**Background**

We build packing machinery for feed, fertiliser and cement works. Several customers still stack 50 kg woven bags by hand. We want a conventional bag palletizer machine to sell to them and expect to build 30 a year.

**Goals**

- Stack 800 bags an hour, pallet changes included.
- Put 40 bags on each pallet, 2,030 kg with the pallet. Successive layers must interlock.
- Keep the loaded pallet under 1.6 m high, with no more than 50 mm of overhang on any side.
- Hold ten empty pallets and feed them without an operator.
- Cost no more than €60,000 to build, without installation.

**Constraints**

- A bag measures 690 x 460 x 157 mm once flattened, but arrives lumpy. Bags come singly, lying flat, on a conveyor 1,300 mm above the floor.
- Pallets measure 1,300 x 1,100 x 160 mm and weigh 30 kg. A forklift takes the full ones away from the side.
- The bay is 12 m long and 6 m wide, with 4.5 m of clear height and no pit. The floor allows 15 t for the machine without goods.
- Supply: 380 V three-phase, 13 kW, and air at 6 bar.
- Indoors, in abrasive dust; electrical equipment to IP54.
- Nothing heavy may fall when power or air fails or a stop button is pressed.
- Access platforms follow ISO 14122-3: rails 1,100 mm high, openings no taller than 500 mm, toe plates.
- The site fences the line. Its gate switches must stop the machine.

---

**What 800 bags an hour asks**

A bag comes every 4.5 s. Two bags lengthwise and three crosswise make a layer of 1,380 x 1,150 mm, which overhangs the pallet by 40 and 25 mm. Eight layers make 40 bags, so a 250 kg layer has 22.5 s. Swapping the two rows in every second layer interlocks the stack. Worst loads are 2,030 kg on the lift, a whole layer sliding on steel, and the lift's brake closing.

**1. Form the layer high and lower the pallet**

A robot would need an arm for a 50 kg bag and its gripper, which would take too much of €60,000. A low-level machine must raise each 250 kg layer, by up to 1.1 m for the eighth. Here single bags climb from 1,300 mm to a belt at 2,469 mm, and the pallet sinks under the layer. The bag belts run beside the pallet line and parallel to it, which keeps the line near 10 m.

**2. Hang the lift on four chains, with a counterweight**

A scissor table would have to fold under rollers 645 mm high and still rise 1,550 mm, without a pit. A chain-hung carriage needs only its 493 mm girders there.

- The carriage is estimated at 950 kg, so 2,980 kg hangs on the chains. Lifting that at 0.25 m/s takes 7.3 kW.
- Three steel plates, 1,620 x 780 x 152 mm together, weigh 1,474 kg. The pull falls to (2,980 − 1,474) x 9.81 = 14.8 kN, or 3.7 kW. The 15 t floor limit has room for them.
- A 4 kW motor through 58:1 gives 15.1 kN at the 19-tooth sprockets.
- With the load shared evenly, each 20A chain carries 29.2 / 4 = 7.3 kN; two alone would carry 14.6 kN each. One breaks at 87 kN.
- The 80 Nm brake holds 80 x 58 = 4,640 Nm, against a load of 14.8 x 0.0964 = 1,430 Nm.

The head shaft is 82.55 mm 42CrMo4 bar. About 16 kN at each sprocket, 214 mm from its bearing, bends it with about 71 MPa at the keyways and sags it about 3.3 mm. This is the steady load; a fatigue sum must add the torque, the closing brake and the keyways' notch. Because the shaft sags, the gearmotor hangs on it, and its torque arm floats 12 mm to each side on a pin. The UCP217 bearings are rated near 83 kN.

Wheels run on C45 rails shimmed inside the posts. Only the front pair has flanges, so the rear pair cannot fight it.

**3. Drop the layer between two plates**

One plate would need 1,500 mm of travel and as much room on one side. Two opposed plates travel 750 mm each and open in 1.5 s. One chain loop on each side carries one plate on its upper run and the other on its lower run, so one motor moves both equally. The layer falls 100 mm.

Plates, buffer table and dividers are 304 stainless, because bags would rub paint off. Guides are hard shafts in graphite-plugged bronze, which suits abrasive dust better than open ball bushes. Two presses and a back plate square the layer first.

**4. Flatten, turn and sweep the bags**

A second belt presses lumpy bags to a set gap of 150 mm. It floats 78 mm upward on four links, so a thick bag passes. Two paddles grip and turn a bag, then rise to let it go.

The pusher puts the first row on a buffer table, then sweeps both rows on to the plates. Its blade lifts for the return, so the next row can gather beneath it. Belt, table and plates step down by 2.4 and 11.6 mm, so no bag meets an edge.

**5. What each axis needs and has**

| Axis | Needs | Has, rated |
|---|---|---|
| Lift | 14.8 kN | 15.1 kN |
| Pusher, plates | 250 x 9.81 x 0.7 = 1.7 kN | 2.6 kN |
| Climbing belt, two bags at 25°, one lifting the upper belt fully | (770 + 850) N x 0.087 m = 141 Nm | 118 Nm, 177 Nm at peak |
| Turner, bag dragging on the belt | 490 x 0.7 x 0.22 = 75 Nm | 118 Nm |
| Pallet rollers, 5% resistance | 1.0 kN x 0.044 m = 44 Nm | 118 Nm |
| Magazine table, ten pallets | 400 kg = 3.9 kN | 5.2 kN |

The climbing belt's motor is overloaded while a very thick bag passes, which its inverter allows only briefly. The overload's duration must be worked out before release, and a stronger motor fitted if it is too long.

The motors add up to 13 kW: one of 4, two of 1.5 and eight of 0.75.

**6. Pallets in and out**

A cylinder lifts the stack, four fingers swing out, the stack sinks one pallet and the fingers return. Their arms rest on the apron's top edge, so the actuators carry no stack weight. At the discharge, forks pass over a bumper beam 683 mm high into pallet openings that reach up to 770 mm.

**7. When power or air fails**

Every gearmotor has a spring brake. Spring-applied rod locks hold the blade and the turner, and check valves on its cylinder's own ports hold the magazine table. The table's control valve vents both hoses in its middle position, which lets them close. Each has a throttle, and a hand bleed for the air that it traps. The lift has final switches 11 mm past each working end and rubber buffers 25 mm past it. Six stop buttons and the fence gates share one safety relay. A pin under the counterweight secures it for service when the lift is down.

**8. Cables and hoses**

The cabinet stands apart. Its cables plug in at the foot of a rear post. From there some climb inside the H section and follow trays, and the others run along the floor. A hanging loop feeds the lift. Ten sensors meet on a board in a box on that post; six more use the valve terminals' inputs.

**Making thirty a year**

No mould or casting pattern pays at this volume.

- Posts, girders and brackets: S235 plate, laser-cut and welded.
- Frames, legs and handrails: stock tube and channel, sawn, drilled or bent, and welded.
- Chain covers, the side platform's deck and the discharge beds' sides: sheet cut and folded, with open flanges.
- Drive shafts: bright bar at one diameter, sawn and keywayed, without turned shoulders.
- Carriage wheels, wheel pins and arm pin: turned C45; the wheel pins are hardened and ground.
- Bought: gearmotors, bearing units, chains, sprockets, belts, conveyor rollers, cylinders, bushes and switches. The bag belts, turner and pallet chains use one type of gearmotor.

**Assembly and service**

1. Weld and anchor the posts; shim the guide rails.
2. Set the discharge beds and lower the carriage in.
3. Place the pallet chains and magazine.
4. Bolt on the track frame with plates and presses, then the belts and turner.
5. Stand the counterweight in its rails.
6. Crane on the top frame with the pusher.
7. Fit the head shaft, gearmotor and lift chains.
8. Add platform, stairs, sensors, cables and guard.

The tail bearings of the bag belts and pallet chains slide in slots with jack bolts. Carriage wheels come out downward past the girder's sole.

**Check against the brief**

- 800 bags an hour: to be tested. The pusher's four runs take 6,570 / 535 = 12.3 s of each 22.5 s. Each pallet change takes (451 + 1,550) / 250 = 8 s of lift travel, plus rolling time that is still to be worked out.
- 40 bags, 2,030 kg: to be tested. The lift motor has only 2% in hand at rated torque and leans on a carriage mass still to be weighed; the full load normally only travels down. Some 30 kg more or 2% friction uses that up, so both must be summed, and the counterweight made heavier if need be.
- Loaded pallet: height met, 1,416 mm of 1,600 mm. Overhang to be tested: it is 40 mm as laid, but the bags drop 100 mm and no rails guide the pallet sideways. If it drifts too far, the beds need them.
- Ten pallets: met; lifted off the fingers they reach 2,505 mm, below the magazine's 2,540 mm posts.
- Bay: met, 10.2 x 5.1 m of 12 x 6 m, and 3.53 m of 4.5 m high at the turner's cylinder.
- Mass: met, 13 t of 15 t.
- Infeed at 1,300 mm: met; the belt's tail is 1,307 mm high, and 1,288 mm when fully taken up.
- Forklift from the side: met; 87 mm of each pallet opening is free above the bumper.
- Gate switches: to be tested on site, with the safety relay.
- Supply: to be tested. The motors' shaft ratings alone add up to 13 kW, so it holds only if they never all pull fully at once; the power drawn through a cycle, with losses, must be added up. Air: met for the magazine table, which needs 3.2 of the 6 bar; the other cylinders' needs must still be worked out.
- IP54: to be tested. Motors are IP55 and the main boxes IP65; the encoder, beacon, sensors and stop buttons need proof.
- Nothing falls: to be tested. With only a valve at the far end of the hose, a burst hose would drop the magazine table's 400 kg. The check valves on the cylinder's ports shut in the air below the piston, which carries the load at 3,900 N / 12,300 mm² = 3.2 bar, and their throttles slow the table if a hose bursts on its way down. Trapped air may let it settle slowly, which is still to be tested.
- ISO 14122-3: met for rails, openings and toe plates, open for the stairs. At 50° they count as a stepladder, so they must be laid at 45° or less, or the choice justified. The platforms' top rails are 1,105 mm high. Toward the machine the top beam alone would end 793 mm above the side platform's deck, so a rail stands on it. Its legs are 2.2 m apart, and a push of 300 N/m bends it by about 15 mm of the 30 mm allowed. The side platform's deck is folded up at its edges to make the toe plates. The rear walkway's inner rail runs the whole way, 68 mm off its beam to clear the pusher's drive. Openings are 492 mm between rails and 443 mm between the lower rail and the toe plates. Under the top beam a 100 mm toe plate would leave 515 mm, so that one is 120 mm high and leaves 495 mm. The rail on the beam hinders freeing a jammed bag from the side platform, which has to be done through that opening. If a trial shows that it can't, the rail must be made to open.
- €60,000: not costed; parts and working hours are still to be priced. The counterweight, common gearmotor type, stock sections and absence of tooling serve it.

Interlocking is also to be tested. In every second layer the first row has three crosswise bags and is 690 mm deep on a 648 mm table, so its tail rests on the belt's edge. That needs a trial with real bags, and a deeper table if the belt drags the row askew.

design.py (build123d, millimetres) builds the pieces and their assembly, and ends with product, the parts list, where each made piece names the folder of its shop programs. Part 1 of 7:

FILE: design.py
"""High-level layer palletizer for 50 kg bags.

X follows the pallets (magazine at +X, discharge at -X), Y runs from the counterweight to the platform,
and the origin lies on the floor under the middle of the lift.
"""
import math
from functools import cache

from build123d import *


# Plate, in the shop's inch thicknesses
T1, T2, T3, T5, T6, T8, T10, T13, T16, T19, T25, T38, T51 = 1.21, 1.9, 3.04, 4.76, 6.35, 7.94, 9.53, 12.7, 15.88, 19.05, 25.4, 38.1, 50.8
CLEAR = {4: 4.5, 5: 5.5, 6: 6.6, 8: 9, 10: 11, 12: 13.5, 16: 17.5, 20: 22}
BOLT_HEAD = {4: (7, 2.8), 5: (8, 3.5), 6: (10, 4), 8: (13, 5.3), 10: (16, 6.4), 12: (18, 7.5), 14: (21, 8.8), 16: (24, 10), 20: (30, 12.5)}
FLANGE_HEAD = {8: (13, 8.1, 18, 1.2, 1.25), 14: (18, 12.8, 30.5, 2.1, 2)}  # DIN 6921: across flats, height, flange, its rim, pitch
NUT_H = {4: 3.2, 10: 8.4, 16: 14.8, 20: 18}
WASHER = {10: (10.5, 20, 2), 12: (13, 24, 2.5), 16: (17, 30, 3), 20: (21, 37, 3)}  # ISO 7089: bore, outside, thickness
LARGE_WASHER = (17, 50, 3)  # ISO 7093
BOTH = (-1, 1)

# Box and channel sections: width, height, wall
TOP_BEAM = (101.6, 177.8, T13)
FRONT_BEAM = (76.2, 127, T6)
SQUARE_TUBE = (101.6, 101.6, T10)
STRINGER = (101.6, 152.4, T10)
BELT_SIDE = (76.2, 101.6, T13)
BELT_CROSS = (76.2, 127, T6)
BELT_LEG = (152.4, 152.4, T10)
CHAIN_SIDE = (76.2, 152.4, T13)
TIE = (50.8, 50.8, T5)
END_BEARER = (50.8, 101.6, T6)
LEG = (101.6, 50.8, T6)
WEIGHT_RAIL = (101.6, 50.8, T10)
MAGAZINE_BEAM = (101.6, 127, T6)
DECK_CHANNEL = (190.5, 50.8, T8)
BUMPER_BEAM, BUMPER_LEG = (76.2, 177.8, T5), (152.4, 76.2, T5)
GUARD_TUBE, GUARD_RAIL, GUARD_WIDE = (31.75, 31.75, 2), (31.75, 50.8, 2), (31.75, 101.6, 2)

# Pallets and bags
PALLET_L, PALLET_W, PALLET_H, PALLET_DECK = 1300, 1100, 160, 35
BAG_L, BAG_W, BAG_H, LAYERS = 690, 460, 157, 8
BAG_END = [(220, 1), (275, 0.88), (318, 0.56), (344, 0.1)]  # distance from the middle, share of the height
PASS_Z = 645  # top of the rollers and of the pallet chains
FULL_X = -1515

# Tower
POST, POST_X, POST_Y, REAR_Y = 203.2, 918.4, 900, 3000
TOWER_X, INNER_X = POST_X + POST / 2, POST_X - POST / 2
POST_WEB = POST - 2 * T16
BEAM_Z = 2790
TOP_Z = BEAM_Z + TOP_BEAM[1]
BEAM_MID_Z = (BEAM_Z + TOP_Z) / 2
BEAM_X = TOWER_X - TOP_BEAM[0] / 2
CAP_BOLT_YS = (-60, 60)
NOSE_Y = -1288
CROSS_YS = (-770, 330, 3050)
STIFFENER_ZS = (300, 1250, 2200)
BEACON_Y = -1230
SPLICE_Y, CAP_RECESS = 830, 5
FOOT_BOLT, EARTH_BOLT = (-878, 54), (-836, 84)
POST_ANCHORS, BELT_LEG_ANCHORS = (260, 150), (205, 130)  # holes for the site's floor anchors, so far apart
LEG_ANCHORS, BUMPER_ANCHORS, MAGAZINE_ANCHORS = [(s * 38, 85) for s in BOTH], [(s * 102, 0) for s in BOTH], [(76, 0)]
WINDOW, LOW_WINDOW_Z, HIGH_WINDOW_Z = (140, 86), 2018, 2712
CABLE_SLOT, CABLE_SLOT_Y, CABLE_SLOT_ZS = (64, 24), 3021, (1220, 1616)
CABLE_HOLE, TRIM_T, TRIM_LIP = 60, 2, 2.5

# Shafts, keys and bearing units
# Shafts are bright bar to h9. Their seats are masked from paint, and their sawn ends are chamfered by hand
SHAFT, HEAD_SHAFT = 38.1, 82.55  # the head shaft is too long for the lathe, and keeps its size through the gearbox
KEY, HEAD_KEY, GEAR_KEY = (10, 8, 5, 36), (22, 14, 9, 70), (22, 14, 9, 140)  # DIN 6885: width, height, depth in the shaft, length
UCP208 = dict(bore=SHAFT, h=49.2, long=184, wide=54, pitch=137, foot=18, slot=(21, 17), ring=56)
UCP217 = dict(bore=HEAD_SHAFT, h=95.2, long=310, wide=83, pitch=247, foot=32, slot=(31, 25), ring=110)
PILLOW_H, PILLOW_PITCH = UCP208["h"], UCP208["pitch"]
JACK_Z, JACK_L, SHORT_JACK_L, JACK_LUG_AT = 12, 90, 60, 20  # take-up bolts, from the end of a pillow block's or a motor's foot
TAKE_UP, TAKE_UP_BACK, TAKE_UP_SLOT = 0.016, 5, 16  # a tail bearing slides out by this share of the centres, and back by so much
UCF_SIDE, UCF_PITCH, UCF_FLANGE = 130, 102, 16
GUIDE_SHAFT, GUIDE_ROD, BUSH_L, COLLAR_W = 50.8, 38.1, 70, 22
LARGE_BUSH, SMALL_BUSH = (60, 76.2), (46, 63.5)  # bush and housing, outside
WHEEL_BUSH, BUSH_PRESS, BUSH_PLAY = 32, 0.08, 0.25
PIVOT_D, PIVOT_L, PIVOT_PAD = 32, 25.4, 40  # rubber-metal bushes, and the pads that they are bolted to
PIVOT_OUT = (PIVOT_L + T13) / 2  # from the pad to the far face of the arm that holds the bush

# Roller chains: pitch, teeth of their sprockets, roller, plate height, inner width, width over all
LIFT_CHAIN = (31.75, 19, 19.05, 30, 19, 36)
SMALL_CHAIN = (12.7, 21, 8.5, 11.8, 7.8, 17)
PALLET_CHAIN = (19.05, 19, 12.1, 16.1, 11.7, 22.7)
LIFT_R, SMALL_R, PALLET_R = (round(c[0] / 2 / math.sin(math.pi / c[1]), 1) for c in (LIFT_CHAIN, SMALL_CHAIN, PALLET_CHAIN))
ADJUSTER_EAR, ADJUSTER_H, ADJUSTER_BOLTS = 16, 20, [(-33, 8), (-33, 32)]  # the bolts lie so far beside and off the chain's line
LIFT_GUIDE, PLATE_GUIDE = (1320, 30, 22, 17), (1560, 36, 14, 36)  # chain guides: length, width, height, width of the running face
C_RAIL_H = 10

# Gearmotors: height of the output over the feet, and the tapped holes in the feet
GEAR_H, GEAR_FEET = 112, [(x, y) for x in (-45, 45) for y in (-40, 95)]
GEAR_SIDE, GEAR_SIDE_HOLES, GEAR_PIVOT = 58, [(-40, -85), (95, -85), (95, 15)], (220, -112)  # where a torque arm is bolted, and where it ends
LIFT_GEAR_H, LIFT_GEAR_FEET = 205, [(x, y) for x in (-78, 78) for y in (-75, 75)]
INLINE_H, INLINE_HALF, INLINE_FEET = 115, 72, [(x, y) for x in (-55, 55) for y in (80, 210)]

# Lift
LIFT_STROKE, OVERRUN = 1600, 25  # from buffer to buffer, and the room between each buffer and the working travel
LIFT_TOP, LIFT_WORK = LIFT_STROKE - OVERRUN, LIFT_STROKE - 2 * OVERRUN
HEAD_Y, HEAD_PAD, HEAD_HUB = -1015, T13, 130
HEAD_Z = TOP_Z + HEAD_PAD + UCP217["h"]
NEAR_CHAIN_X, FAR_CHAIN_X = 725, 785
HEAD_SPROCKET_X, LIFT_GEAR_X, HEAD_END_X = (NEAR_CHAIN_X + FAR_CHAIN_X) / 2, -1150, 1015
HEAD_KEYS = (-HEAD_SPROCKET_X, HEAD_SPROCKET_X)
IDLER_PITCHES, NEAR_PITCHES = 62, 103  # an odd length has a connecting link at each end
IDLER_Y, SLIDE_Y = HEAD_Y + IDLER_PITCHES * LIFT_CHAIN[0], -130
SLIDE_Z = HEAD_Z + LIFT_R - LIFT_CHAIN[2] / 2 - 0.3 - LIFT_GUIDE[2]
ANCHOR_W, ANCHOR_H, ANCHOR_PIN, ANCHOR_L = 27, 40, 26, 180  # ISO 606 20A: 27.5 between the outer plates
ENCODER_X, ENCODER_SHEET, ENCODER_BOLTS = TOWER_X + 30, 0.76, [(s * 20, -45) for s in BOTH]
NEAR_FALL_Y, FAR_FALL_Y, WEIGHT_Y = HEAD_Y + LIFT_R, IDLER_Y + LIFT_R, HEAD_Y - LIFT_R
ARM_PIN_Y, ARM_PIN_Z, ARM_PIN_D = -880, 2530, 24
ARM_SHELF_Z, ARM_FLOAT = 2446, 12  # the arm floats on its pin, sideways and along a slot, as the head shaft bends under load
ARM_PIN_GRIP = T19 + 2 * (ARM_FLOAT + T16) + 0.5
ARM_BOLTS = [(-POST_Y + y, z) for y in (-72, 72) for z in (2385, 2525)]
HOOD_X, HOOD_W, HOOD_Z, HOOD_R = 768, 140, 3212, 105
HOOD_FOOT_Y, HOOD_KNEE_Y, HOOD_BOLT_Y = -1218, -1105, -1250
IDLER_HOOD_Y, IDLER_HOOD_R, IDLER_HOOD_Z, IDLER_HOOD_W = 960, 148, 3262, 51
IDLER_HOOD_BOLTS = [(870, 3020), (975, 3020)]
LOCK_Z, LOCK_PIN_D, LOCK_HOLE, LOCK_HOLDER = 1607, 38.1, 42, (-TOWER_X - 30, -855, 500)
LOCK_HANDLE = [(0, -20, 0), (0, -20, 80), (0, 20, 80), (0, 20, 0)]
HANDLE_D, HANDLE_R = 6.35, 12

# Counterweight
WEIGHT_X, WEIGHT_Z0, WEIGHT_Z1 = 810, 1660, 2440
NOTCH_X, NOTCH_Z0, NOTCH_Z1 = 680, 2227, 2348
WEIGHT_HALF = 1.5 * T51
WEIGHT_BOLTS = [(x, z) for x in (-500, 500) for z in (1800, 2300)]
WEIGHT_ROLLER_ZS, STUD_D, STUD_L, STUD_THREAD = (1760, 2160), 30, 63, 32  # KR80 track rollers
KEEPER_X, KEEPER_Z, KEEPER_PITCH, KEEPER_H = 775, 2057, 100, 160
LEVER_L, LEVER_ANGLE, LEVER_SWING, LEVER_ROLLER, LEVER_PIVOT = 90, 5, 25, 22, 55  # the right keeper turns a limit switch by 5 degrees at each working end; it opens at 12
RAIL_X, RAIL_TOP, RAIL_BRACKET_ZS, RAIL_BOLT = 872, 2480, (200, 1150, 2270), 28

# Carriage
GIRDER_X, GIRDER_Z0, GIRDER_TOP, GIRDER_GAP = 805, 130, 610, 76
GIRDER_HALF, GIRDER_Z1 = GIRDER_GAP / 2 + T10, GIRDER_TOP - T25
GUIDE_RAIL, RAIL_SHIM, RAIL_SEAT, RAIL_SCREW_ZS = (19.05, 50.8), T6, (20, 11), range(150, 2100, 475)  # the rails are shimmed true on the posts
WHEEL_X, WHEEL_Z, WHEEL_R, WHEEL_PIN_D, HAND_HOLE_X, COVER_R = 746, 370, 45, 24.96, 620, 36
STAYS = [(-420, 330), (0, 330), (300, 330)]
BEARER_X, BEARER_Z = 520, 150
BUFFER_X, BUFFER_H = 650, GIRDER_Z0 - T13 - T19 - OVERRUN
TOP_BUFFER_X, TOP_BUFFER_Y, TOP_BUFFER_D, TOP_BUFFER_H = 770, 852, 75, 50
CAP_EAR_X, CAP_EAR_Y, LIFT_SENSOR_Y = 810, 78, 838  # the caps' ears meet the top buffers, and one passes the lift's sensors
LIFT_SENSOR_ZS = (GIRDER_Z1 + 3, GIRDER_TOP + LIFT_WORK - 3)
ANCHOR_STAND = HEAD_Z - ANCHOR_PIN - (WEIGHT_Z1 + GIRDER_TOP + (NEAR_PITCHES - LIFT_CHAIN[1] / 2) * LIFT_CHAIN[0]) / 2  # an anchor screws 22 in or out from here

# Roller beds
ROLLER_D, ROLLER_PITCH, AXLE_D = 88.9, 152.4, 20
ROLLER_Z = PASS_Z - ROLLER_D / 2
BED_NEAR, BED_FAR, BED_Z0, BED_TOP, BED_LOW_TOP = -764, 620, 470, 702, 632
LIFT_ROLLERS, OUT_ROLLERS = 16, 11
LIFT_BED_L, OUT_BED_L = LIFT_ROLLERS * ROLLER_PITCH, OUT_ROLLERS * ROLLER_PITCH
LIFT_BED_X, OUT_BED_X, END_BED_X = -LIFT_BED_L / 2, -2908, -4590
LIFT_ROLLER_X = LIFT_BED_X - 25.4  # leaves a gap for the pallet stop
ROW_YS = (-685, -725)  # the two chain rows on each roller
OUT_LEG_XS, END_LEG_XS = (-2537, -1614), (-4230, -3325)
END_RAIL_YS, SHORT_ROLLER = (-700, 230), 410
DRIVE_X, DRIVE_CENTRES = 178, 21.5 * SMALL_CHAIN[0]
DRIVE_Z = ROLLER_Z - math.sqrt(DRIVE_CENTRES ** 2 - (DRIVE_X - ROLLER_PITCH / 2) ** 2)
TIE_Z = DRIVE_Z - INLINE_H - T10 - TIE[1] / 2
DRIVE_MID_Y = 145  # from the chain to the middle of the motor's feet
SHELF_ARM_L = OUT_LEG_XS[0] - TIE[0] / 2 - (OUT_BED_X + DRIVE_X - INLINE_HALF)
DRIVE_GUARD_R, DRIVE_GUARD_BOLTS = 97, [(DRIVE_X - 110, 497), (DRIVE_X + 70, 497)]
STOP_FACE, STOP_LEG_Y, STOP_LEG_W = -T38 / 2, 180, 60
STOP_X, STOP_DECK_Z, STOP_STROKE = -PALLET_L / 2 - STOP_FACE, 470, 100  # halts the pallet under the middle of the plates
BUMPER_Y, BUMPER_Z, BUMPER_LEG_XS = -822, 505, (-3058, -3765, -4472)

# Track frame and sliding plates
TRACK_GAP = 4  # to the posts on each side
TRACK_X, TRACK_Y, TRACK_H, TRACK_Z1 = 1825, POST_Y - POST / 2 - TRACK_GAP, 190.5, 2460
TRACK_RIB_X, TRACK_HOLE_XS = 1235, (1480, 1540)
TRACK_Z0 = TRACK_Z1 - TRACK_H
TRACK_IN, TRACK_Z = TRACK_Y - T13, (TRACK_Z0 + TRACK_Z1) / 2
TRACK_SEAT_Z, TRACK_BOLTS = 2310, [(30, 62), (78, 62)]
PLATE_SHAFT_X, PLATE_CHAIN_Y, PLATE_GEAR_Y = 1700, 755, 950
PLATE_KEYS = (-PLATE_CHAIN_Y + 16, PLATE_CHAIN_Y - 16)
GUIDE_Y, GUIDE_X, GUIDE_BOLT = 670, 1590, 17
PLATE_W, PLATE_Y, PLATE_Z, PLATE_STROKE = 750, 735, 2450, 750
RIB_XS, RIB_Z = (60, 690), 2412

# Side presses
PRESS_X, PRESS_STROKE, PRESS_Z0, PRESS_Z1, PRESS_Z = 790, 160, 2474, 2660, 2572
PRESS_ROD_Y, PRESS_ROD_ZS, PRESS_ROD_END = 730, (2530, 2615), 1600
PRESS_BOSS, PRESS_GUIDE_X, PRESS_TIE_X = 40, 1290, 1545
BRIDGE_TONGUE = 32  # each foot of a bridge reaches so far down the inside of the track, and a gusset backs it against the cylinder's thrust
ROD_OUT = 37  # ISO 15552: front face to the rod's shoulder, bores 50 and 63
PRESS_MOUNT_X = PRESS_X + T10 + PRESS_BOSS + ROD_OUT
BACK_Y, BLADE_X = -(BAG_L + BAG_W) / 2, 625
BACK_BRACKET_X, BACK_BOLTS, BACK_TRAVEL = 450, [(-120, 2525), (-120, 2595)], 60  # the back plate is set to the layer in slots

# ISO 15552 cylinders: cap, body, stroke, screw pitch, screw, collar, rod, rod out, thread, thread length
CYLINDER_50 = (65, 106, 200, 46.5, 8, 40, 20, ROD_OUT, 16, 32)
CYLINDER_63 = (75, 121, 100, 56.5, 8, 45, 20, ROD_OUT, 16, 32)
LONG_CYLINDER_63 = (*CYLINDER_63[:2], PRESS_STROKE, *CYLINDER_63[3:])
CYLINDER_125 = (140, 160, 270, 110, 12, 60, 32, 65, 27, 54)
CHECK_VALVE = (30, 36)  # on each port of the magazine table's cylinder: diameter, length
ROD_LOCK = 70  # length of the spring-applied clamp on a cylinder that holds a load up
GRIPPER, GRIP_STROKE, GRIP_PLATE, GRIP_ROD_X = (112, 48, 88), 50, 22, 39  # guided cylinder: body, stroke, its plate's face when drawn in, guide rods
GRIP_BOLTS, PADDLE_BOLT_X = [(s * 20, y) for s in BOTH for y in (-76, -40)], 20

# Pusher
PUSHER_Y, PUSHER_STROKE, BLADE_LIFT = 2615, 2030, CYLINDER_50[2]
PUSHER_GUIDE_X, PUSHER_CHAIN_X, PUSHER_PILLOW_X, BLADE_ROD_X, TROLLEY_YS = 450, 330, 430, 220, (-110, 290)
BLADE_FACE, BLADE_Z0, BLADE_Z1 = -40, 2478, 2638
TROLLEY_Z = BLADE_Z1 + BLADE_LIFT + ROD_OUT
PUSHER_Z = TOP_Z + T25 + PILLOW_H
PUSHER_GEAR_X, PUSHER_GEAR_Z, PUSHER_DRIVE_X = -700, PUSHER_Z + 8.5 * PALLET_CHAIN[0], -555
STAND_Z, STAND_BOLTS, STAND_TRAVEL = 2842, [(s * 55, 2900) for s in BOTH], 16  # the motor is jacked up to tension its chain
CHAIN_GUARD_W, CHAIN_GUARD_Y, CHAIN_GUARD_BOLT_Z = 96, TOP_BEAM[0] / 2 + T38, TOP_Z - 45
CHAIN_GUARD_H, SPROCKET_HOOD_H, SPROCKET_HOOD_Y, SPROCKET_HOOD_BOLT_X = PUSHER_GEAR_Z + 100 - TOP_Z, 150, -125, 25
SLEEVE_D = 31.75
BOOM_X, BOOM_Y, BOOM_Z = 500, PUSHER_Y - PUSHER_STROKE / 2, 3200
HOSE_BOOM = [(BEAM_X, 0, TOP_Z), (BEAM_X, 0, BOOM_Z), (BOOM_X, 0, BOOM_Z)]
PUSHER_KEYS = (-PUSHER_CHAIN_X + 16, PUSHER_CHAIN_X - 16)
STUB_KEYS = (0, PUSHER_DRIVE_X - PUSHER_GEAR_X - 16)

# Bag belts: distance between the drums, belt width, half the distance between the side tubes
GROUPING, SHORT, CLIMBING = (1600, 1120, 630), (1600, 720, 430), (2750, 720, 430)
DRUM_D, DRUM_TUBE, DRUM_WALL, DRUM_CROWN, BELT_T = 165.1, 152.4, T6, 1, 4
BELT_Y, BELT_FRAME_Z = 1960, TRACK_Z1 - BELT_CROSS[1]
DRUM_Z = BELT_FRAME_Z + PILLOW_H
BELT_TOP = DRUM_Z + DRUM_D / 2 + BELT_T
BELT_UNDER = PILLOW_H + BELT_SIDE[1]
STRINGER_Z = DRUM_Z - BELT_UNDER - STRINGER[1] / 2
BELT_CROSS_X, BELT_GEAR = 350, BELT_SIDE[0] / 2 + T25 + PIVOT_OUT + GEAR_SIDE
BELT_LUG_YS = [BELT_Y + s * (GROUPING[2] - BELT_SIDE[0] / 2 - 30) for s in BOTH]
SPEED_UP_X, CLIMB_X, CLIMB_ANGLE, SHAPER_AT, SHAPER_GAP = 1030, 2925, 25, 500, 150
SHAPER_RISE = DRUM_D + 2 * BELT_T + SHAPER_GAP
SPEED_UP_LEG_XS, CLIMB_LEGS, HANGERS = (1450, 2520), (700, 2500), (1400, 2200)
# The shaper floats on four parallel links. Two springs bear over half its weight, and two screws set its least gap from 130 to 200.
LINK_L, LINK_SWING, LINK_Y, LINK_Z = 300, 15, SHORT[2] + BELT_SIDE[0] / 2 + T25, SHAPER_RISE + PILLOW_H + BELT_SIDE[1] / 2
LINK_DROP, DROP_ARM_W = 400, 80  # the uphill links lie so far below the downhill ones, which keeps the shaper parallel to the belt
LINK_ZS = (LINK_Z - LINK_DROP, LINK_Z)
GAP_SCREW_X, GAP_SCREW_L = 1250, 480
SPRING_D, SPRING_WIRE, SPRING_COILS, SPRING_FREE, SPRING_FITTED = 62, 6.5, 16, 300, 170
SPRING_SPIGOT = SPRING_D - 2 * SPRING_WIRE - 1
TURNER_X, TURNER_Z, TURNER_ARM_Z, PADDLE_GAP, INFEED_X = 1750, 2850, 2735, 540, 2350
PADDLE_Z, GRIP_Y, GRIP_Z = 2535, PADDLE_GAP / 2 - GRIP_STROKE - GRIP_PLATE, TURNER_ARM_Z - GRIPPER[1] / 2
TURNER_ROD_X, TURNER_FOOT_Z, TURNER_SLIDE_Z, TURNER_LIFT = TURNER_X + 30, 2240, 2965, LONG_CYLINDER_63[2]
TURNER_BRIDGE_Z = TURNER_SLIDE_Z + T13 + TURNER_LIFT + ROD_OUT
DIVIDER_X, DIVIDER_FLARE, DIVIDER_BOLTS = 700, 60, [(32, 860), (32, 1130)]
EDGE_STRIP_W, EDGE_STRIP_Y, BUFFER_SCREW_YS = 30, BELT_Y - GROUPING[1] / 2 - 1, (1310, 1345)
ROW_STOP_X, WAITING_ROW_Y = -BAG_L, 1060

# Pallet chains and magazine
STRAND_Y, STRAND_X0, CHAIN_SIDE_Y = 400, 1330, 500
STRAND_X1 = STRAND_X0 + 133.5 * PALLET_CHAIN[0]
STRAND_Z = PASS_Z - PALLET_CHAIN[3] / 2 - PALLET_R
CHAIN_FRAME_Z = STRAND_Z - PILLOW_H
STRAND_KEYS = (-STRAND_Y + 16, STRAND_Y - 16)
CHAIN_CROSS_XS, CHAIN_LEG_XS = (1520, 2100, 2700, 3490), (1520, 2300, 3745)
MAGAZINE_X, MAGAZINE_POST_X, MAGAZINE_POST_Y, MAGAZINE_POST_Z, WALL_Z0, WALL_Z1 = 3260, 764, 640, 2540, 900, 2715
MAGAZINE_IN_X, MAGAZINE_IN_Y = MAGAZINE_POST_X - SQUARE_TUBE[0] / 2, MAGAZINE_POST_Y - SQUARE_TUBE[0] / 2
STACK_Z, STACK, MAGAZINE_BACK_Y = 875, 8, 570  # the back wall keeps the stack off the rear apron
FINGER_Y, FINGER_Z, FINGER_X, FINGER_PILLOW_X, ACTUATOR_X = MAGAZINE_IN_Y + PILLOW_H, 800, 380, 500, 620
FINGER_TOP, APRON_Z = STACK_Z + PALLET_H - PALLET_DECK, 975
TABLE_Z, TABLE_DECK_Z, TABLE_ROD_X, TABLE_STROKE = 616, 485, 300, CYLINDER_125[2]

# Mesh guard
GUARD_X, GUARD_Y, GUARD_Z, PANEL_Z, LOW_RAIL_Z = 1028, -1293, 1940, 1510, 185
MID_RAIL_Z = (LOW_RAIL_Z + GUARD_RAIL[1] / 2 + PANEL_Z) / 2
STILE = GUARD_TUBE[0]
STILE_X, STILE_Y, BACK_STILE_Y = GUARD_X - STILE / 2, GUARD_Y + STILE / 2, -POST_Y - POST / 2 - STILE / 2
RUNG_ZS, GUARD_TAB_ZS, GUARD_TAB_Y = (46, 650, 1285, GUARD_Z - 25.4), (120, 1780), -975
MESH = (76, 40, 3)  # diamond, long and short way; strand

# Platform and stairs
DECK_X, DECK_Y0, DECK_Y1, DECK_Z0 = -1825, 873, 3660, 1978
DECK_Z1, WALK_Y = DECK_Z0 + DECK_CHANNEL[0], REAR_Y + POST / 2
WALK_Y1 = 3800
DECK_BOLTS = [(s * 50, DECK_Z0 - z) for s in BOTH for z in (30, 135)]
WALK_BOLTS, STAIR_BOLTS = [(55, z) for z in (2020, 2130, 2700)], [(y, DECK_Z0 + z) for y in (WALK_Y + 100, WALK_Y1 - 100) for z in (45, 145)]
RAIL_D, RAIL_WALL, RAIL_R, RAIL_ZS = 34.925, 4, 120, (2735, 3262)
STANCHION_D, STANCHION_WALL = 38.1, T6
FENCE_X, FENCE_Y0, FENCE_Y1 = DECK_X - STANCHION_D / 2, DECK_Y0 - STANCHION_D / 2, DECK_Y1 + STANCHION_D / 2
HANDRAIL = [(-1115, FENCE_Y0, 0), (FENCE_X, FENCE_Y0, 0), (FENCE_X, FENCE_Y1, 0), (-TOWER_X, FENCE_Y1, 0)]
WALK_FENCE_Y, TOE_H = WALK_Y1 + STANCHION_D / 2, 100
INNER_RAIL_XS, INNER_POST_XS, INNER_RAIL_OUT = (-925, 1015), (-650, 650), 68  # so far off the beam, the rail clears the pusher's drive
SIDE_RAIL_X = -980
SIDE_RAIL = [(0, 870, TOP_Z), (0, 870, RAIL_ZS[1]), (0, 3070, RAIL_ZS[1]), (0, 3070, TOP_Z)]
STANCHIONS = [(-1355, FENCE_Y0), *[(FENCE_X, y) for y in (1265, 2255, 3245)], (-1500, FENCE_Y1), *[(x, WALK_FENCE_Y) for x in (-500, 200, 900)]]
COPE = 10  # a stanchion's end stops this far short of the rail's axis
STEPS, STEP_RUN, STEP_RISE = 9, 180, 217
STAIR_FOOT_X, STAIR_ANGLE = TOWER_X + (STEPS + 1) * STEP_RUN - 130, math.degrees(math.atan2(STEP_RISE, STEP_RUN))
STAIR_RAIL = [(100, 0, 1770), (100, 0, 3050), (1540, 0, 1314), (1540, 0, 50)]
STAIR_POST_AT, STAIR_POST_L, KNEE_DROP = 1300, 815, 465

# Electrics and air
TRAY, WIDE_TRAY, TRAY_X, CROSS_TRAY_YS = (69.85, 25.4, 2), (101.6, 25.4, 2), -881, (1170, 2800)
CROSS_TRAY_Z, LEFT_TRAY_Z = STRINGER_Z - STRINGER[1] / 2 - TRAY[1], 1940
LOOP_X, LOOP_Y, LOOP_Z, LOOP_TOP = -1130, 745, 515, 1975  # the lift's hanging cables
SENSOR_NOSE, SENSOR_GAP, SENSOR_REACH = 30, 4, 64
LOW_SENSOR_Z, EYE_Z, CHAIN_EYE_XS = 1338, PASS_Z + 11, (1260, 1700)  # the eyes look at the pallets' decks
STACK_EYE = (800, 350, PASS_Z + PALLET_H + LIFT_WORK + 5)  # clears when the stack's top has sunk to where it takes a layer
BAG_EYE_XS, BAG_EYE_Z, ROW_EYE_Z = (2400, 1430), 2505, 2545  # the first two look under the paddles
BOX_Y, BOX_Z, BOX_W, BOX_H, BOX_D = 2965, 1410, 120, 240, 70
BOARD_W, BOARD_H, BOARD_HOLES = 90, 150, [(s * x, y) for s in BOTH for x, y in ((39, -69), (15, 12), (39, 69))]
SENSOR_TERMINALS = [(s * 37, 50 - 19 * k) for s in BOTH for k in range(5)]
MULTICORE_Y = -66
BOX_BOLTS = [(BOX_Y, BOX_Z + s * (BOX_H / 2 + 14)) for s in BOTH]
LID_BOLTS = [(s * (BOX_W / 2 - 8), t * (BOX_H / 2 - 8)) for s in BOTH for t in BOTH]
GLANDS = [(s * 22, 42) for s in BOTH]
DUCT_Y, DUCT_BOLT_ZS = 3068, (85, 1790)
STOP_BUTTON_Z, HAND_Z, SOCKET_Z, EARTH_Z, ISLAND_Z, REGULATOR_Z = 850, 1200, 330, 160, 1500, 1150
VALVE_XS = range(-50, 51, 20)
VALVE_BOX_X, VALVE_BOX_Z, VALVE_BOX = 3290, 325, 250
VALVE_BOX_BOLTS = [(x, y) for x in (-100, 100) for y in (-140, 140)]

EMERGENCY_STOP_STATION_A = 68  # box, square
EMERGENCY_STOP_STATION_H = 53  # box height, without the button
EMERGENCY_STOP_STATION_BASE_H = 27  # height of the grey base
EMERGENCY_STOP_STATION_WALL = 2.5  # wall thickness
EMERGENCY_STOP_STATION_FIX_X = 40  # fixing holes apart, across
EMERGENCY_STOP_STATION_FIX_Y = 54  # fixing holes apart, top to bottom
EMERGENCY_STOP_STATION_FIX = 4.5  # fixing hole
EMERGENCY_STOP_STATION_ENTRY = 20  # M20 cable entry below; the one on top stays shut
EMERGENCY_STOP_STATION_COLLAR = 29.5  # collar diameter
EMERGENCY_STOP_STATION_COLLAR_H = 11  # collar height
EMERGENCY_STOP_STATION_HEAD = 40  # mushroom head diameter
EMERGENCY_STOP_STATION_HEAD_H = 19  # head height
EMERGENCY_STOP_STATION_RISE = 39  # head's top above the lid
EMERGENCY_STOP_STATION_TRAVEL = 5  # travel to the latch
EMERGENCY_STOP_STATION_GUARD = 0  # guard ring height, 0 for none
STOP_BUTTON_BOLTS = [(s * EMERGENCY_STOP_STATION_FIX_X / 2, s * EMERGENCY_STOP_STATION_FIX_Y / 2) for s in BOTH]


# ---------------------------------------------------------------- sketches and features

def front(y=0):
    """The plane at y, seen from the front: sketches are in x and z, and extrude toward -Y."""
    return Plane.XZ.offset(-y)


def side(x=0):
    """The plane at x: sketches are in y and z, and extrude toward +X."""
    return Plane.YZ.offset(x)


def level(z=0):
    return Plane.XY.offset(z)


def around(*spans):
    """Four points, centred, so far apart."""
    return [(s * spans[0] / 2, t * spans[-1] / 2) for s in BOTH for t in BOTH]


def shifted(points, u, v):
    return [(a + u, b + v) for a, b in points]


def polar(radius, count, start=90):
    return [(radius * math.cos(a), radius * math.sin(a)) for k in range(count) for a in [math.radians(start + 360 * k / count)]]


def anticlockwise(points):
    points = [Vector(p) for p in points]
    return points if sum(a.cross(b).Z for a, b in zip(points, points[1:] + points[:1])) > 0 else points[::-1]


def oblong(plane, u0, u1, v0, v1, radius=0):
    with BuildSketch(plane) as sketch:
        with Locations(((u0 + u1) / 2, (v0 + v1) / 2)):
            Rectangle(abs(u1 - u0), abs(v1 - v0))
        if radius:
            fillet(sketch.vertices(), radius)
    return sketch.sketch


def outline(plane, *corners):
    """A polygon; a third number rounds its corner."""
    with BuildSketch(plane) as sketch:
        Polygon(*anticlockwise([c[:2] for c in corners]), align=None)
        for u, v, radius in (c for c in corners if len(c) == 3):
            fillet(sketch.vertices().sort_by_distance((u, v, 0))[0], radius)
    return sketch.sketch


def symmetric(*half):
    """The corners of a whole outline from those of its right half."""
    return [*half, *[(-c[0], *c[1:]) for c in half[::-1]]]


def discs(plane, d, points=((0, 0),), bore=0):
    with BuildSketch(plane) as sketch:
        with Locations(*points):
            Circle(d / 2)
            if bore:
                Circle(bore / 2, mode=Mode.SUBTRACT)
    return sketch.sketch


def slots(plane, length, width, points=((0, 0),), angle=0):
    with BuildSketch(plane) as sketch:
        with Locations(*points):
            SlotOverall(length, width, rotation=angle)
    return sketch.sketch


def hexagon(plane, across, points=((0, 0),)):
    with BuildSketch(plane) as sketch:
        with Locations(*points):
            RegularPolygon(across / 2, 6, major_radius=False)
    return sketch.sketch


def box_section(plane, size):
    w, h, wall = size
    corner = min(2 * wall, T19)
    with BuildSketch(plane) as sketch:
        RectangleRounded(w, h, corner)
        RectangleRounded(w - 2 * wall, h - 2 * wall, corner - wall, mode=Mode.SUBTRACT)
    return sketch.sketch


def channel_section(plane, size):
    """The back lies on the plane's first axis, and the flanges point along the second."""
    w, h, wall = size
    return outline(plane, *symmetric((w / 2, 0), (w / 2, h), (w / 2 - wall, h), (w / 2 - wall, wall)))


def folded(plane, t, *corners):
    """The section of a folded sheet that lies to the left of the corners; a third number is an inside radius."""
    points = [Vector(c[:2]) for c in corners]
    lefts = [Vector(0, 0, 1).cross(b - a).normalized() for a, b in zip(points, points[1:])]
    near, far = [], []
    for corner, p, a, b in zip(corners, points, lefts[:1] + lefts, lefts + lefts[-1:]):
        q, turn, r = p + (a + b) * (t / (1 + a.dot(b))), a.cross(b).Z, corner[2] if len(corner) == 3 else 1.25 * t
        near.append((p.X, p.Y, r + t * (turn > 0)) if abs(turn) > 1e-6 else (p.X, p.Y))
        far.append((q.X, q.Y, r + t * (turn < 0)) if abs(turn) > 1e-6 else (q.X, q.Y))
    return outline(plane, *near, *far[::-1])


def cut(sketch, depth=None):
    """Takes a sketch out of the piece in work: right through, or so deep along its plane's normal."""
    extrude(sketch, depth or 6000, both=depth is None, mode=Mode.SUBTRACT)


def holes(plane, d, points=((0, 0),), depth=None):
    cut(discs(plane, d, points), depth)


def turned(*corners, axis=Axis.Z):
    """Revolves (radius, position) corners about an axis through the origin."""
    across = Vector(0, 1, 0) if axis.direction.X else Vector(1, 0, 0)
    revolve(outline(Plane((0, 0, 0), x_dir=across, z_dir=across.cross(axis.direction)), *corners), axis)


def sleeve(outer, bore, length):
    """A ring on z = 0 with a lead-in at each edge."""
    a, b = bore / 2, outer / 2
    turned((a + 1, 0), (b - 1, 0), (b, 1), (b, length - 1), (b - 1, length), (a + 1, length), (a, length - 1), (a, 1))


def keyways(d, places, key):
    cut(slots(level(d / 2 - key[2]), key[3], key[0], [(x, 0) for x in places]), d)


def keyed_shaft(d, x0, x1, keys=(), key=KEY):
    """Round bar along X with keyways on top."""
    extrude(discs(side(x0), d), x1 - x0)
    if keys:
        keyways(d, keys, key)


def keyed_bore(d, screw_x, key=KEY):
    """A hub's bore along X, with the keyway on top and an M8 set screw from -Y."""
    holes(side(), d + 0.04)
    cut(oblong(side(), -key[0] / 2, key[0] / 2, 0, d / 2 - key[2] + key[1] + 0.3))
    holes(front(), 8, [(screw_x, 0)], d + 10)


def toothed_rim(plane, chain):
    """A sprocket's rim, centred on the plane."""
    pitch, teeth, roller, _, inner, _ = chain
    r, gap = pitch / 2 / math.sin(math.pi / teeth), 0.41 * pitch
    with BuildSketch(plane) as rim:
        Circle(r + 0.25 * pitch)
        with PolarLocations(r - roller / 2 + gap, teeth, 90):
            Circle(gap, mode=Mode.SUBTRACT)
    extrude(rim.sketch, 0.46 * inner, both=True)


def chain_loop(chain, radius, centres):
    """A closed chain round two like sprockets on the X axis; its links are drawn as one band"""
    pitch, _, _, high, inner, wide = chain
    middle, tips = [(centres / 2, 0)], 2 * radius + 0.5 * pitch + 0.2
    extrude(slots(front(), centres + 2 * radius + high, 2 * radius + high, middle), wide / 2, both=True)
    cut(slots(front(), centres + 2 * radius - high, 2 * radius - high, middle))
    cut(slots(front(inner / 2), centres + tips, tips, middle), inner)


def window(plane, z=0, grow=0):
    """A cable window in a post's web."""
    w, h = (size / 2 + grow for size in WINDOW)
    return oblong(plane, -w, w, z - h, z + h, 14 + grow)


def bent_tube(corners, d, radius, wall=0):
    with BuildLine() as path:
        FilletPolyline(*corners, radius=radius)
    start = Plane(corners[0], z_dir=Vector(corners[1]) - Vector(corners[0]))
    sweep(discs(start, d, bore=d - 2 * wall if wall else 0), path.wire())


# ---------------------------------------------------------------- tower

def make_post_foot():
    with BuildPart() as foot:
        extrude(oblong(level(), -160, 160, -POST / 2, POST / 2, 8), T19)
        holes(level(), CLEAR[20], around(*POST_ANCHORS))
    return foot.part


def make_post_flange():
    with BuildPart() as flange:
        extrude(oblong(side(), -POST / 2, POST / 2, T19, BEAM_Z - T13), T16 / 2, both=True)
    return flange.part


def make_front_post_flange():
    with BuildPart() as flange:
        add(make_post_flange())
        holes(side(), 16, shifted([*ARM_BOLTS, FOOT_BOLT], POST_Y, 0))
        holes(side(), 10, shifted([EARTH_BOLT, *[(GUARD_TAB_Y, z) for z in GUARD_TAB_ZS]], POST_Y, 0))
    return flange.part


def make_rail_post_flange():
    with BuildPart() as flange:
        add(make_post_flange())
        holes(side(), 10, [(0, z) for z in RAIL_SCREW_ZS])
    return flange.part


def make_sensor_post_flange():
    with BuildPart() as flange:
        add(make_rail_post_flange())
        holes(side(), 18, [(LIFT_SENSOR_Y - POST_Y, z) for z in LIFT_SENSOR_ZS])
    return flange.part


def make_rear_post_flange():
    with BuildPart() as flange:
        add(make_post_flange())
        holes(side(), 16, WALK_BOLTS)
    return flange.part


def make_deck_post_flange():
    with BuildPart() as flange:
        add(make_post_flange())
        holes(side(), 16, DECK_BOLTS)
    return flange.part


def make_electric_post_flange():
    with BuildPart() as flange:
        add(make_deck_post_flange())
        holes(side(), 6, shifted([*BOX_BOLTS, *[(DUCT_Y, z) for z in DUCT_BOLT_ZS]], -REAR_Y, 0))
        cut(slots(side(), *CABLE_SLOT, [(CABLE_SLOT_Y - REAR_Y, z) for z in CABLE_SLOT_ZS], 90))
    return flange.part


def make_air_post_flange():
    with BuildPart() as flange:
        add(make_post_flange())
        holes(side(), 6, [(s * 80, z) for s in BOTH for z in (ISLAND_Z, REGULATOR_Z + 50)])
        holes(side(), 4, shifted(STOP_BUTTON_BOLTS, 0, STOP_BUTTON_Z))
    return flange.part


def make_post_web():
    with BuildPart() as web:
        extrude(oblong(front(), -POST_WEB / 2, POST_WEB / 2, T19, BEAM_Z - T13), T13 / 2, both=True)
    return web.part


def make_window_post_web():
    with BuildPart() as web:
        add(make_post_web())
        cut(window(front(), LOW_WINDOW_Z))
    return web.part


def make_electric_post_web():
    with BuildPart() as web:
        add(make_window_post_web())
        holes(front(), 6, [(s * 50, SOCKET_Z - 115) for s in BOTH])
        holes(front(), 10, [(0, EARTH_Z)])
        cut(window(front(), HIGH_WINDOW_Z))
    return web.part


def make_post_stiffener():
    with BuildPart() as stiffener:
        extrude(outline(level(), *symmetric((POST_WEB / 2 - 22, -T13 / 2), (POST_WEB / 2, -T13 / 2 - 22), (POST_WEB / 2, 6 - POST / 2))), T10)
    return stiffener.part


def make_post_cap():
    with BuildPart() as cap:
        extrude(oblong(level(), -POST / 2, POST / 2, -POST / 2, POST / 2), T13)
        holes(level(), CLEAR[12] + 1, [(BEAM_X - POST_X, y) for y in CAP_BOLT_YS])
    return cap.part


def make_cable_post_cap():
    with BuildPart() as cap:
        add(make_post_cap())
        cut(oblong(level(), -84, -2, 10, POST))  # the cables pass up to the tray here
    return cap.part


def make_front_post_cap():
    nose = NOSE_Y + POST_Y
    with BuildPart() as cap:
        extrude(outline(level(), (-POST / 2, nose), (10, nose), (POST / 2, -POST / 2 - 60), (POST / 2, POST / 2), (-POST / 2, POST / 2)), T13 / 2, both=True)
        holes(level(), CLEAR[12] + 1, [(POST_X - BEAM_X, y) for y in CAP_BOLT_YS])
    return cap.part


def make_guide_rail():
    screws = [(0, z) for z in RAIL_SCREW_ZS]
    with BuildPart() as rail:
        extrude(oblong(level(100), -GUIDE_RAIL[0], 0, -GUIDE_RAIL[1] / 2, GUIDE_RAIL[1] / 2), 2000)
        holes(side(), CLEAR[10] + 1, screws)
        holes(side(-GUIDE_RAIL[0]), RAIL_SEAT[0], screws, RAIL_SEAT[1])
    return rail.part


def make_rail_shim():
    with BuildPart() as shim:
        extrude(oblong(side(), -25, 25, -40, 40, 3), RAIL_SHIM)  # thicker or thinner as the post needs
        holes(side(), CLEAR[10])
    return shim.part


def make_short_base_tie():
    with BuildPart() as tie:
        extrude(box_section(front(), SQUARE_TUBE), POST_Y - T13 / 2, both=True)
    return tie.part


def make_long_base_tie():
    with BuildPart() as tie:
        extrude(box_section(front(), SQUARE_TUBE), (REAR_Y - POST_Y - T13) / 2, both=True)
    return tie.part


def make_rear_base_tie():
    with BuildPart() as tie:
        extrude(box_section(side(), SQUARE_TUBE), INNER_X, both=True)
    return tie.part


def make_top_buffer_bracket():
    half = TOP_BUFFER_D / 2
    with BuildPart() as bracket:
        extrude(oblong(level(), -half, INNER_X - TOP_BUFFER_X, -half, half), T19)
        holes(level(), 12)
    return bracket.part


def make_sill():
    with BuildPart() as sill:
        extrude(oblong(level(), 160 - POST_X, POST_X - 160, -60, 60), T19)
        holes(level(), 10, [(s * BUFFER_X, 0) for s in BOTH])
    return sill.part


def make_side_beam():
    with BuildPart() as beam:
        extrude(box_section(front(REAR_Y + POST / 2), TOP_BEAM), REAR_Y + POST / 2 - NOSE_Y)
        holes(level(), 10, [(0, BEACON_Y)], TOP_BEAM[1])
        holes(level(), 20, [(0, HEAD_Y + s * UCP217["pitch"] / 2) for s in BOTH], TOP_BEAM[1])
        holes(side(), 6, shifted(ENCODER_BOLTS, HEAD_Y, TOP_BEAM[1] / 2), TOP_BEAM[0])
        holes(level(), 12, [(0, post + y) for post in (-POST_Y, POST_Y, REAR_Y) for y in CAP_BOLT_YS], -TOP_BEAM[1])
    return beam.part


def make_beam_cap():
    w, h = (size / 2 - TOP_BEAM[2] - 0.2 for size in TOP_BEAM[:2])
    with BuildPart() as cap:
        extrude(oblong(front(), -w, w, -h, h, 8), T5 / 2, both=True)
        holes(front(), 8, [(0, 30)])  # vents the tube
    return cap.part


def make_beam_splice():
    with BuildPart() as plate:
        extrude(oblong(side(), -175, 175, -76, 76, 4), T5)
    return plate.part


def make_cross_beam():
    with BuildPart() as beam:
        extrude(box_section(side(), TOP_BEAM), POST_X, both=True)
    return beam.part


def make_pusher_beam():
    with BuildPart() as beam:
        add(make_cross_beam())
        holes(front(), SLEEVE_D + 0.25, [(s * PUSHER_GUIDE_X, 0) for s in BOTH])
        holes(front(), 16, shifted(STAND_BOLTS, PUSHER_GEAR_X, -BEAM_MID_Z), TOP_BEAM[0])
    return beam.part


def make_beam_sleeve():
    with BuildPart() as spacer:
        extrude(discs(front(), SLEEVE_D, bore=CLEAR[16]), TOP_BEAM[0] / 2, both=True)
    return spacer.part


def make_front_beam():
    with BuildPart() as beam:
        extrude(box_section(side(), FRONT_BEAM), POST_X, both=True)
        holes(level(), 6, [(s * HOOD_X + x, HOOD_BOLT_Y - NOSE_Y - FRONT_BEAM[0] / 2) for s in BOTH for x in (-40, 40)], FRONT_BEAM[1])
        holes(front(), 12, [(s * 700, 20) for s in BOTH], FRONT_BEAM[0])
    return beam.part


def make_stringer():
    with BuildPart() as stringer:
        extrude(box_section(front(), STRINGER), (REAR_Y - POST_Y - T13) / 2, both=True)
        holes(level(), 12, [(0, y - (POST_Y + REAR_Y) / 2) for y in BELT_LUG_YS], STRINGER[1])
    return stringer.part


def make_cable_tray():
    with BuildPart() as tray:
        extrude(channel_section(front(), TRAY), 3680)
    return tray.part


def make_wide_tray():
    with BuildPart() as tray:
        extrude(channel_section(side(), WIDE_TRAY), TOWER_X, both=True)
    return tray.part


def make_name_plate():
    with BuildPart() as plate:
        extrude(oblong(level(), -70, 70, -44, 44, 4), T1)
    return plate.part


# ---------------------------------------------------------------- lift drive

def make_head_pad():
    with BuildPart() as pad:
        extrude(oblong(level(), -44, 44, -158, 158, 5), HEAD_PAD)
        holes(level(), 20, [(0, s * UCP217["pitch"] / 2) for s in BOTH])
    return pad.part


def make_head_shaft():
    with BuildPart() as shaft:
        keyed_shaft(HEAD_SHAFT, LIFT_GEAR_X - 105, HEAD_END_X, HEAD_KEYS, HEAD_KEY)
        keyways(HEAD_SHAFT, [LIFT_GEAR_X], GEAR_KEY)
        holes(side(HEAD_END_X), 8, depth=-22)
    return shaft.part


def make_encoder_bracket():
    with BuildPart() as bracket:
        extrude(folded(front(), ENCODER_SHEET, (ENCODER_SHEET, -60), (ENCODER_SHEET, 40, 2), (ENCODER_X - TOWER_X, 40, 2), (ENCODER_X - TOWER_X, 145)), 35, both=True)  # thin enough to follow the shaft's end
        holes(side(), CLEAR[6], ENCODER_BOLTS)
        holes(side(), 21, [(0, HEAD_Z - TOP_Z)])
        holes(side(), CLEAR[4], [(s * 28, HEAD_Z - TOP_Z) for s in BOTH])
    return bracket.part


def make_torque_arm_seat():
    with BuildPart() as seat:
        extrude(oblong(level(), -120, 120, -110, 215, 6), T13)
        holes(level(), CLEAR[16], LIFT_GEAR_FEET)
    return seat.part


def make_torque_arm_web():
    top, nose = HEAD_Z - LIFT_GEAR_H - T13 - ARM_PIN_Z, HEAD_Y - 105 - ARM_PIN_Y
    with BuildPart() as web:
        extrude(outline(side(), (-25, 0), (25, 0), (65, top), (nose, top)), T19 / 2, both=True)
        extrude(discs(side(), 100), T19 / 2, both=True)
        cut(slots(side(), ARM_PIN_D + 1 + ARM_FLOAT, ARM_PIN_D + 1, angle=math.degrees(math.atan2(HEAD_Z - ARM_PIN_Z, HEAD_Y - ARM_PIN_Y))))
    return web.part


def make_torque_arm_rib():
    with BuildPart() as rib:
        extrude(outline(front(), (T19 / 2, 0), (105, 0), (T19 / 2 + 10, -265), (T19 / 2, -265)), T10 / 2, both=True)
    return rib.part


def make_arm_bracket_back():
    with BuildPart() as back:
        extrude(oblong(side(), -98, 98, 2355, 2555, 6), -T13)
        holes(side(), CLEAR[16], shifted(ARM_BOLTS, POST_Y, 0))
    return back.part


def make_arm_bracket_shelf():
    with BuildPart() as shelf:
        extrude(oblong(level(), -175, 0, -65, 65), -T16)
    return shelf.part


def make_arm_bracket_gusset():
    with BuildPart() as gusset:
        extrude(outline(front(), (0, 0), (-160, 0), (-160, -12), (0, -72)), T13 / 2, both=True)
    return gusset.part


def make_arm_bracket_lug():
    with BuildPart() as lug:
        extrude(outline(side(), *symmetric((45, ARM_SHELF_Z - ARM_PIN_Z), (45, 45, 44))), T16 / 2, both=True)
        holes(side(), ARM_PIN_D)
    return lug.part


def make_arm_pin():
    r, grip = ARM_PIN_D / 2 - 0.1, ARM_PIN_GRIP
    with BuildPart() as pin:
        turned((0, -8), (18.05, -8), (19.05, -7), (19.05, 0), (r, 0), (r, grip - 1), (r - 1, grip), (0, grip))
        holes(level(grip), 10, depth=-26)
    return pin.part


def make_arm_pin_washer():
    with BuildPart() as washer:
        extrude(discs(level(), 38, bore=CLEAR[10]), T5)
    return washer.part


def make_idler_stand():
    with BuildPart() as stand:
        extrude(outline(side(), (830, BEAM_Z), (1000, BEAM_Z), (1000, HEAD_Z + 55, 40), (830, HEAD_Z + 55, 40)), T25 / 2, both=True)
        holes(side(), 20, [(IDLER_Y, HEAD_Z)])
        holes(side(), 8, IDLER_HOOD_BOLTS)
    return stand.part


def make_chain_slide():
    with BuildPart() as slide:
        extrude(oblong(side(), -LIFT_GUIDE[0] / 2, LIFT_GUIDE[0] / 2, 0, SLIDE_Z - TOP_Z), T19 / 2, both=True)
    return slide.part


def make_head_hood():
    with BuildPart() as hood:
        extrude(folded(side(), T2, (HOOD_BOLT_Y - 20, TOP_Z), (HOOD_FOOT_Y, TOP_Z), (HOOD_KNEE_Y, HOOD_Z, HOOD_R), (-900, HOOD_Z)), HOOD_W / 2, both=True)
        holes(level(), CLEAR[6], [(x, HOOD_BOLT_Y) for x in (-40, 40)])
    return hood.part


def make_head_hood_cheek():
    with BuildPart() as cheek:
        extrude(outline(side(), (HOOD_FOOT_Y, TOP_Z), (HOOD_KNEE_Y, HOOD_Z, HOOD_R), (-880, HOOD_Z, 30), (-795, TOP_Z)), T3 / 2, both=True)
        cut(slots(side(), 400, HEAD_SHAFT + 14, [(HEAD_Y, HEAD_Z - 152)], 90))
    return cheek.part

def make_idler_hood():
    r, top = IDLER_HOOD_R, IDLER_HOOD_Z - TOP_Z
    with BuildPart() as hood:
        extrude(folded(side(), T2, (-r, 0), (-r, top, r - 3), (r, top, r - 3), (r, 0)), IDLER_HOOD_W / 4, both=True)
    return hood.part


def make_idler_visor():
    r, top = IDLER_HOOD_R, IDLER_HOOD_Z - TOP_Z
    knee = -3 - (r - 3) * math.tan(math.radians(22.5))
    with BuildPart() as visor:
        extrude(folded(side(), T2, (knee - 58, top - 58), (knee, top, r - 3), (r, top, r - 3), (r, 0)), 3 * IDLER_HOOD_W / 4, both=True)
    return visor.part


def make_idler_cheek():
    with BuildPart() as cheek:
        extrude(outline(side(), *symmetric((IDLER_HOOD_R, 0), (IDLER_HOOD_R, IDLER_HOOD_Z - TOP_Z, IDLER_HOOD_R - 3))), T3 / 2, both=True)
    return cheek.part


def make_idler_mounting_cheek():
    with BuildPart() as cheek:
        add(make_idler_cheek())
        holes(side(), CLEAR[8], shifted(IDLER_HOOD_BOLTS, -IDLER_HOOD_Y, -TOP_Z))
    return cheek.part


# ---------------------------------------------------------------- counterweight

def weight_face():
    return outline(front(), *symmetric((WEIGHT_X, WEIGHT_Z0), (WEIGHT_X, NOTCH_Z0), (NOTCH_X, NOTCH_Z0, 8), (NOTCH_X, NOTCH_Z1, 8), (WEIGHT_X, NOTCH_Z1), (WEIGHT_X, WEIGHT_Z1)))


def make_weight_core():
    with BuildPart() as core:
        extrude(weight_face(), T51 / 2, both=True)
        holes(front(), CLEAR[20], WEIGHT_BOLTS)
        holes(level(NOTCH_Z1), CLEAR[20], [(s * x, 0) for s in BOTH for x in (NEAR_CHAIN_X, FAR_CHAIN_X)], WEIGHT_Z1)
        for s in BOTH:
            holes(side(s * WEIGHT_X), STUD_D, [(0, z) for z in WEIGHT_ROLLER_ZS], -s * 60)
            holes(side(s * WEIGHT_X), STUD_D + 0.5, [(0, z) for z in WEIGHT_ROLLER_ZS], -s * 19)
    return core.part


def make_roller_spacer():
    with BuildPart() as spacer:
        extrude(discs(level(), 54, bore=STUD_D + 0.5), -T13)
    return spacer.part


def make_weight_front():
    with BuildPart() as plate:
        extrude(weight_face(), T51)
        holes(front(), 20, WEIGHT_BOLTS, 37)
        holes(front(), 10, [(s * KEEPER_X, KEEPER_Z + t * KEEPER_PITCH / 2) for s in BOTH for t in BOTH])
    return plate.part


def make_weight_back():
    with BuildPart() as plate:
        extrude(weight_face(), -T51)
        holes(front(), CLEAR[20], WEIGHT_BOLTS)
    return plate.part


def make_weight_keeper():
    with BuildPart() as keeper:
        extrude(oblong(front(), -20, 62, -KEEPER_H / 2, KEEPER_H / 2, 5), T19 / 2, both=True)
        holes(front(), CLEAR[10], [(0, s * KEEPER_PITCH / 2) for s in BOTH])
    return keeper.part


def make_weight_rail():
    with BuildPart() as rail:
        extrude(channel_section(level(25), WEIGHT_RAIL), RAIL_TOP - 25)
        holes(front(), 8, [(s * RAIL_BOLT, z) for s in BOTH for z in RAIL_BRACKET_ZS])
        holes(front(), LOCK_HOLE, [(0, LOCK_Z)])
    return rail.part


def make_rail_bracket():
    with BuildPart() as bracket:
        extrude(oblong(side(), -50, -POST_Y - T13 / 2 - WEIGHT_Y, -30, 30), T10 / 2, both=True)
        holes(side(), CLEAR[8] + 1, [(s * RAIL_BOLT, 0) for s in BOTH])
    return bracket.part


def make_lock_lug():
    root = -POST_Y - T13 / 2 - WEIGHT_Y
    with BuildPart() as lug:
        extrude(outline(side(), (root, -80), (root, 80), (-25, 80), (-60, 40), (-60, -40), (-25, -80)), T19 / 2, both=True)
        holes(side(), LOCK_HOLE)
    return lug.part


def make_lock_pin_holder():
    with BuildPart() as holder:
        extrude(outline(level(), (30, -30), (30, 30), (-30, 30, 20), (-30, -30, 20)), T10)
        holes(level(), LOCK_PIN_D + 1)
    return holder.part


def make_lock_pin():
    with BuildPart() as pin:
        extrude(discs(level(), LOCK_PIN_D), -350)
    return pin.part


def make_lock_pin_collar():
    with BuildPart() as collar:
        extrude(discs(level(), 56), T13)
    return collar.part


def make_lock_pin_handle():
    with BuildPart() as handle:
        bent_tube(LOCK_HANDLE, HANDLE_D, HANDLE_R)
    return handle.part


# ---------------------------------------------------------------- carriage

def make_girder_inner_web():
    with BuildPart() as web:
        extrude(oblong(front(), -GIRDER_X, GIRDER_X, GIRDER_Z0, GIRDER_Z1), T10 / 2, both=True)
        holes(front(), 25, [(s * WHEEL_X, WHEEL_Z) for s in BOTH])
    return web.part


def make_girder_outer_web():
    with BuildPart() as web:
        add(make_girder_inner_web())
        holes(front(), 48, [(s * HAND_HOLE_X, WHEEL_Z) for s in BOTH])
        holes(front(), 8, [p for s in BOTH for x in (WHEEL_X, HAND_HOLE_X) for p in shifted(polar(COVER_R, 3), s * x, WHEEL_Z)])
        holes(front(), CLEAR[16], STAYS)
        cut(slots(front(), 190, 36, [(-540, 487), (180, 487)]))
        cut(slots(front(), 300, 30, [(-200, 190)]))
    return web.part


def make_girder_sole():
    end = WHEEL_X - WHEEL_R - 13  # a wheel comes out downward past it
    with BuildPart() as sole:
        extrude(oblong(level(), -end, end, -GIRDER_HALF, GIRDER_HALF), -T13)
    return sole.part


def cap_ear(inward):
    """The corners of the ear beside the guide rail, from the cap's end to its inner edge."""
    return [(x, inward * y) for x, y in ((785, 30), (CAP_EAR_X, 30), (CAP_EAR_X, CAP_EAR_Y), (730, CAP_EAR_Y), (700, GIRDER_HALF + 6))]


def make_near_girder_cap():
    with BuildPart() as cap:
        extrude(outline(level(), *symmetric((785, -GIRDER_HALF - 6), *cap_ear(1))), T25)
        holes(level(), 20, [(s * NEAR_CHAIN_X, NEAR_FALL_Y + POST_Y) for s in BOTH])
    return cap.part


def make_far_girder_cap():
    ear = FAR_FALL_Y - POST_Y
    with BuildPart() as cap:
        extrude(outline(level(), *symmetric(*cap_ear(-1)[::-1], (785, 40), (812, 70), (812, ear + 35, 15), (720, ear + 35, 15), (560, GIRDER_HALF + 6))), T25)
        holes(level(), 20, [(s * FAR_CHAIN_X, ear) for s in BOTH])
    return cap.part


def make_girder_stay():
    with BuildPart() as stay:
        extrude(discs(front(), 38.1, bore=16), GIRDER_GAP / 2, both=True)
    return stay.part


def make_bearer():
    with BuildPart() as bearer:
        extrude(box_section(front(), STRINGER), POST_Y - GIRDER_HALF, both=True)
    return bearer.part


def make_guide_wheel():
    w, groove, rim, bore = GIRDER_GAP / 2 - 1, GUIDE_RAIL[1] / 2 + 1.5, WHEEL_R + 10, (WHEEL_BUSH - BUSH_PRESS) / 2
    with BuildPart() as wheel:
        turned((bore + 1, -w), (rim - 1, -w), (rim, 1 - w), (rim, -groove), (WHEEL_R, -groove), (WHEEL_R, groove), (rim, groove), (rim, w - 1), (rim - 1, w), (bore + 1, w), (bore, w - 1), (bore, 1 - w))
    return wheel.part


def make_plain_wheel():
    """The far wheels have no flanges, so that only the front posts place the carriage fore and aft."""
    with BuildPart() as wheel:
        sleeve(2 * WHEEL_R, WHEEL_BUSH - BUSH_PRESS, GIRDER_GAP - 2)
    return wheel.part


def make_wheel_pin(grinding_stock=0):
    r, long = WHEEL_PIN_D / 2, 2 * GIRDER_HALF
    with BuildPart() as pin:
        turned((0, 0), (r - 1, 0), (r + grinding_stock, 1 + grinding_stock), (r + grinding_stock, long - 1 - grinding_stock), (r - 1, long), (0, long))
        holes(level(), 8, depth=22)
    return pin.part


def make_girder_cover():
    with BuildPart() as cover:
        extrude(discs(level(), 104), T10)
        holes(level(), CLEAR[8], polar(COVER_R, 3))
    return cover.part


def make_wheel_cover():
    with BuildPart() as cover:
        add(make_girder_cover())
        holes(level(), CLEAR[8])
    return cover.part
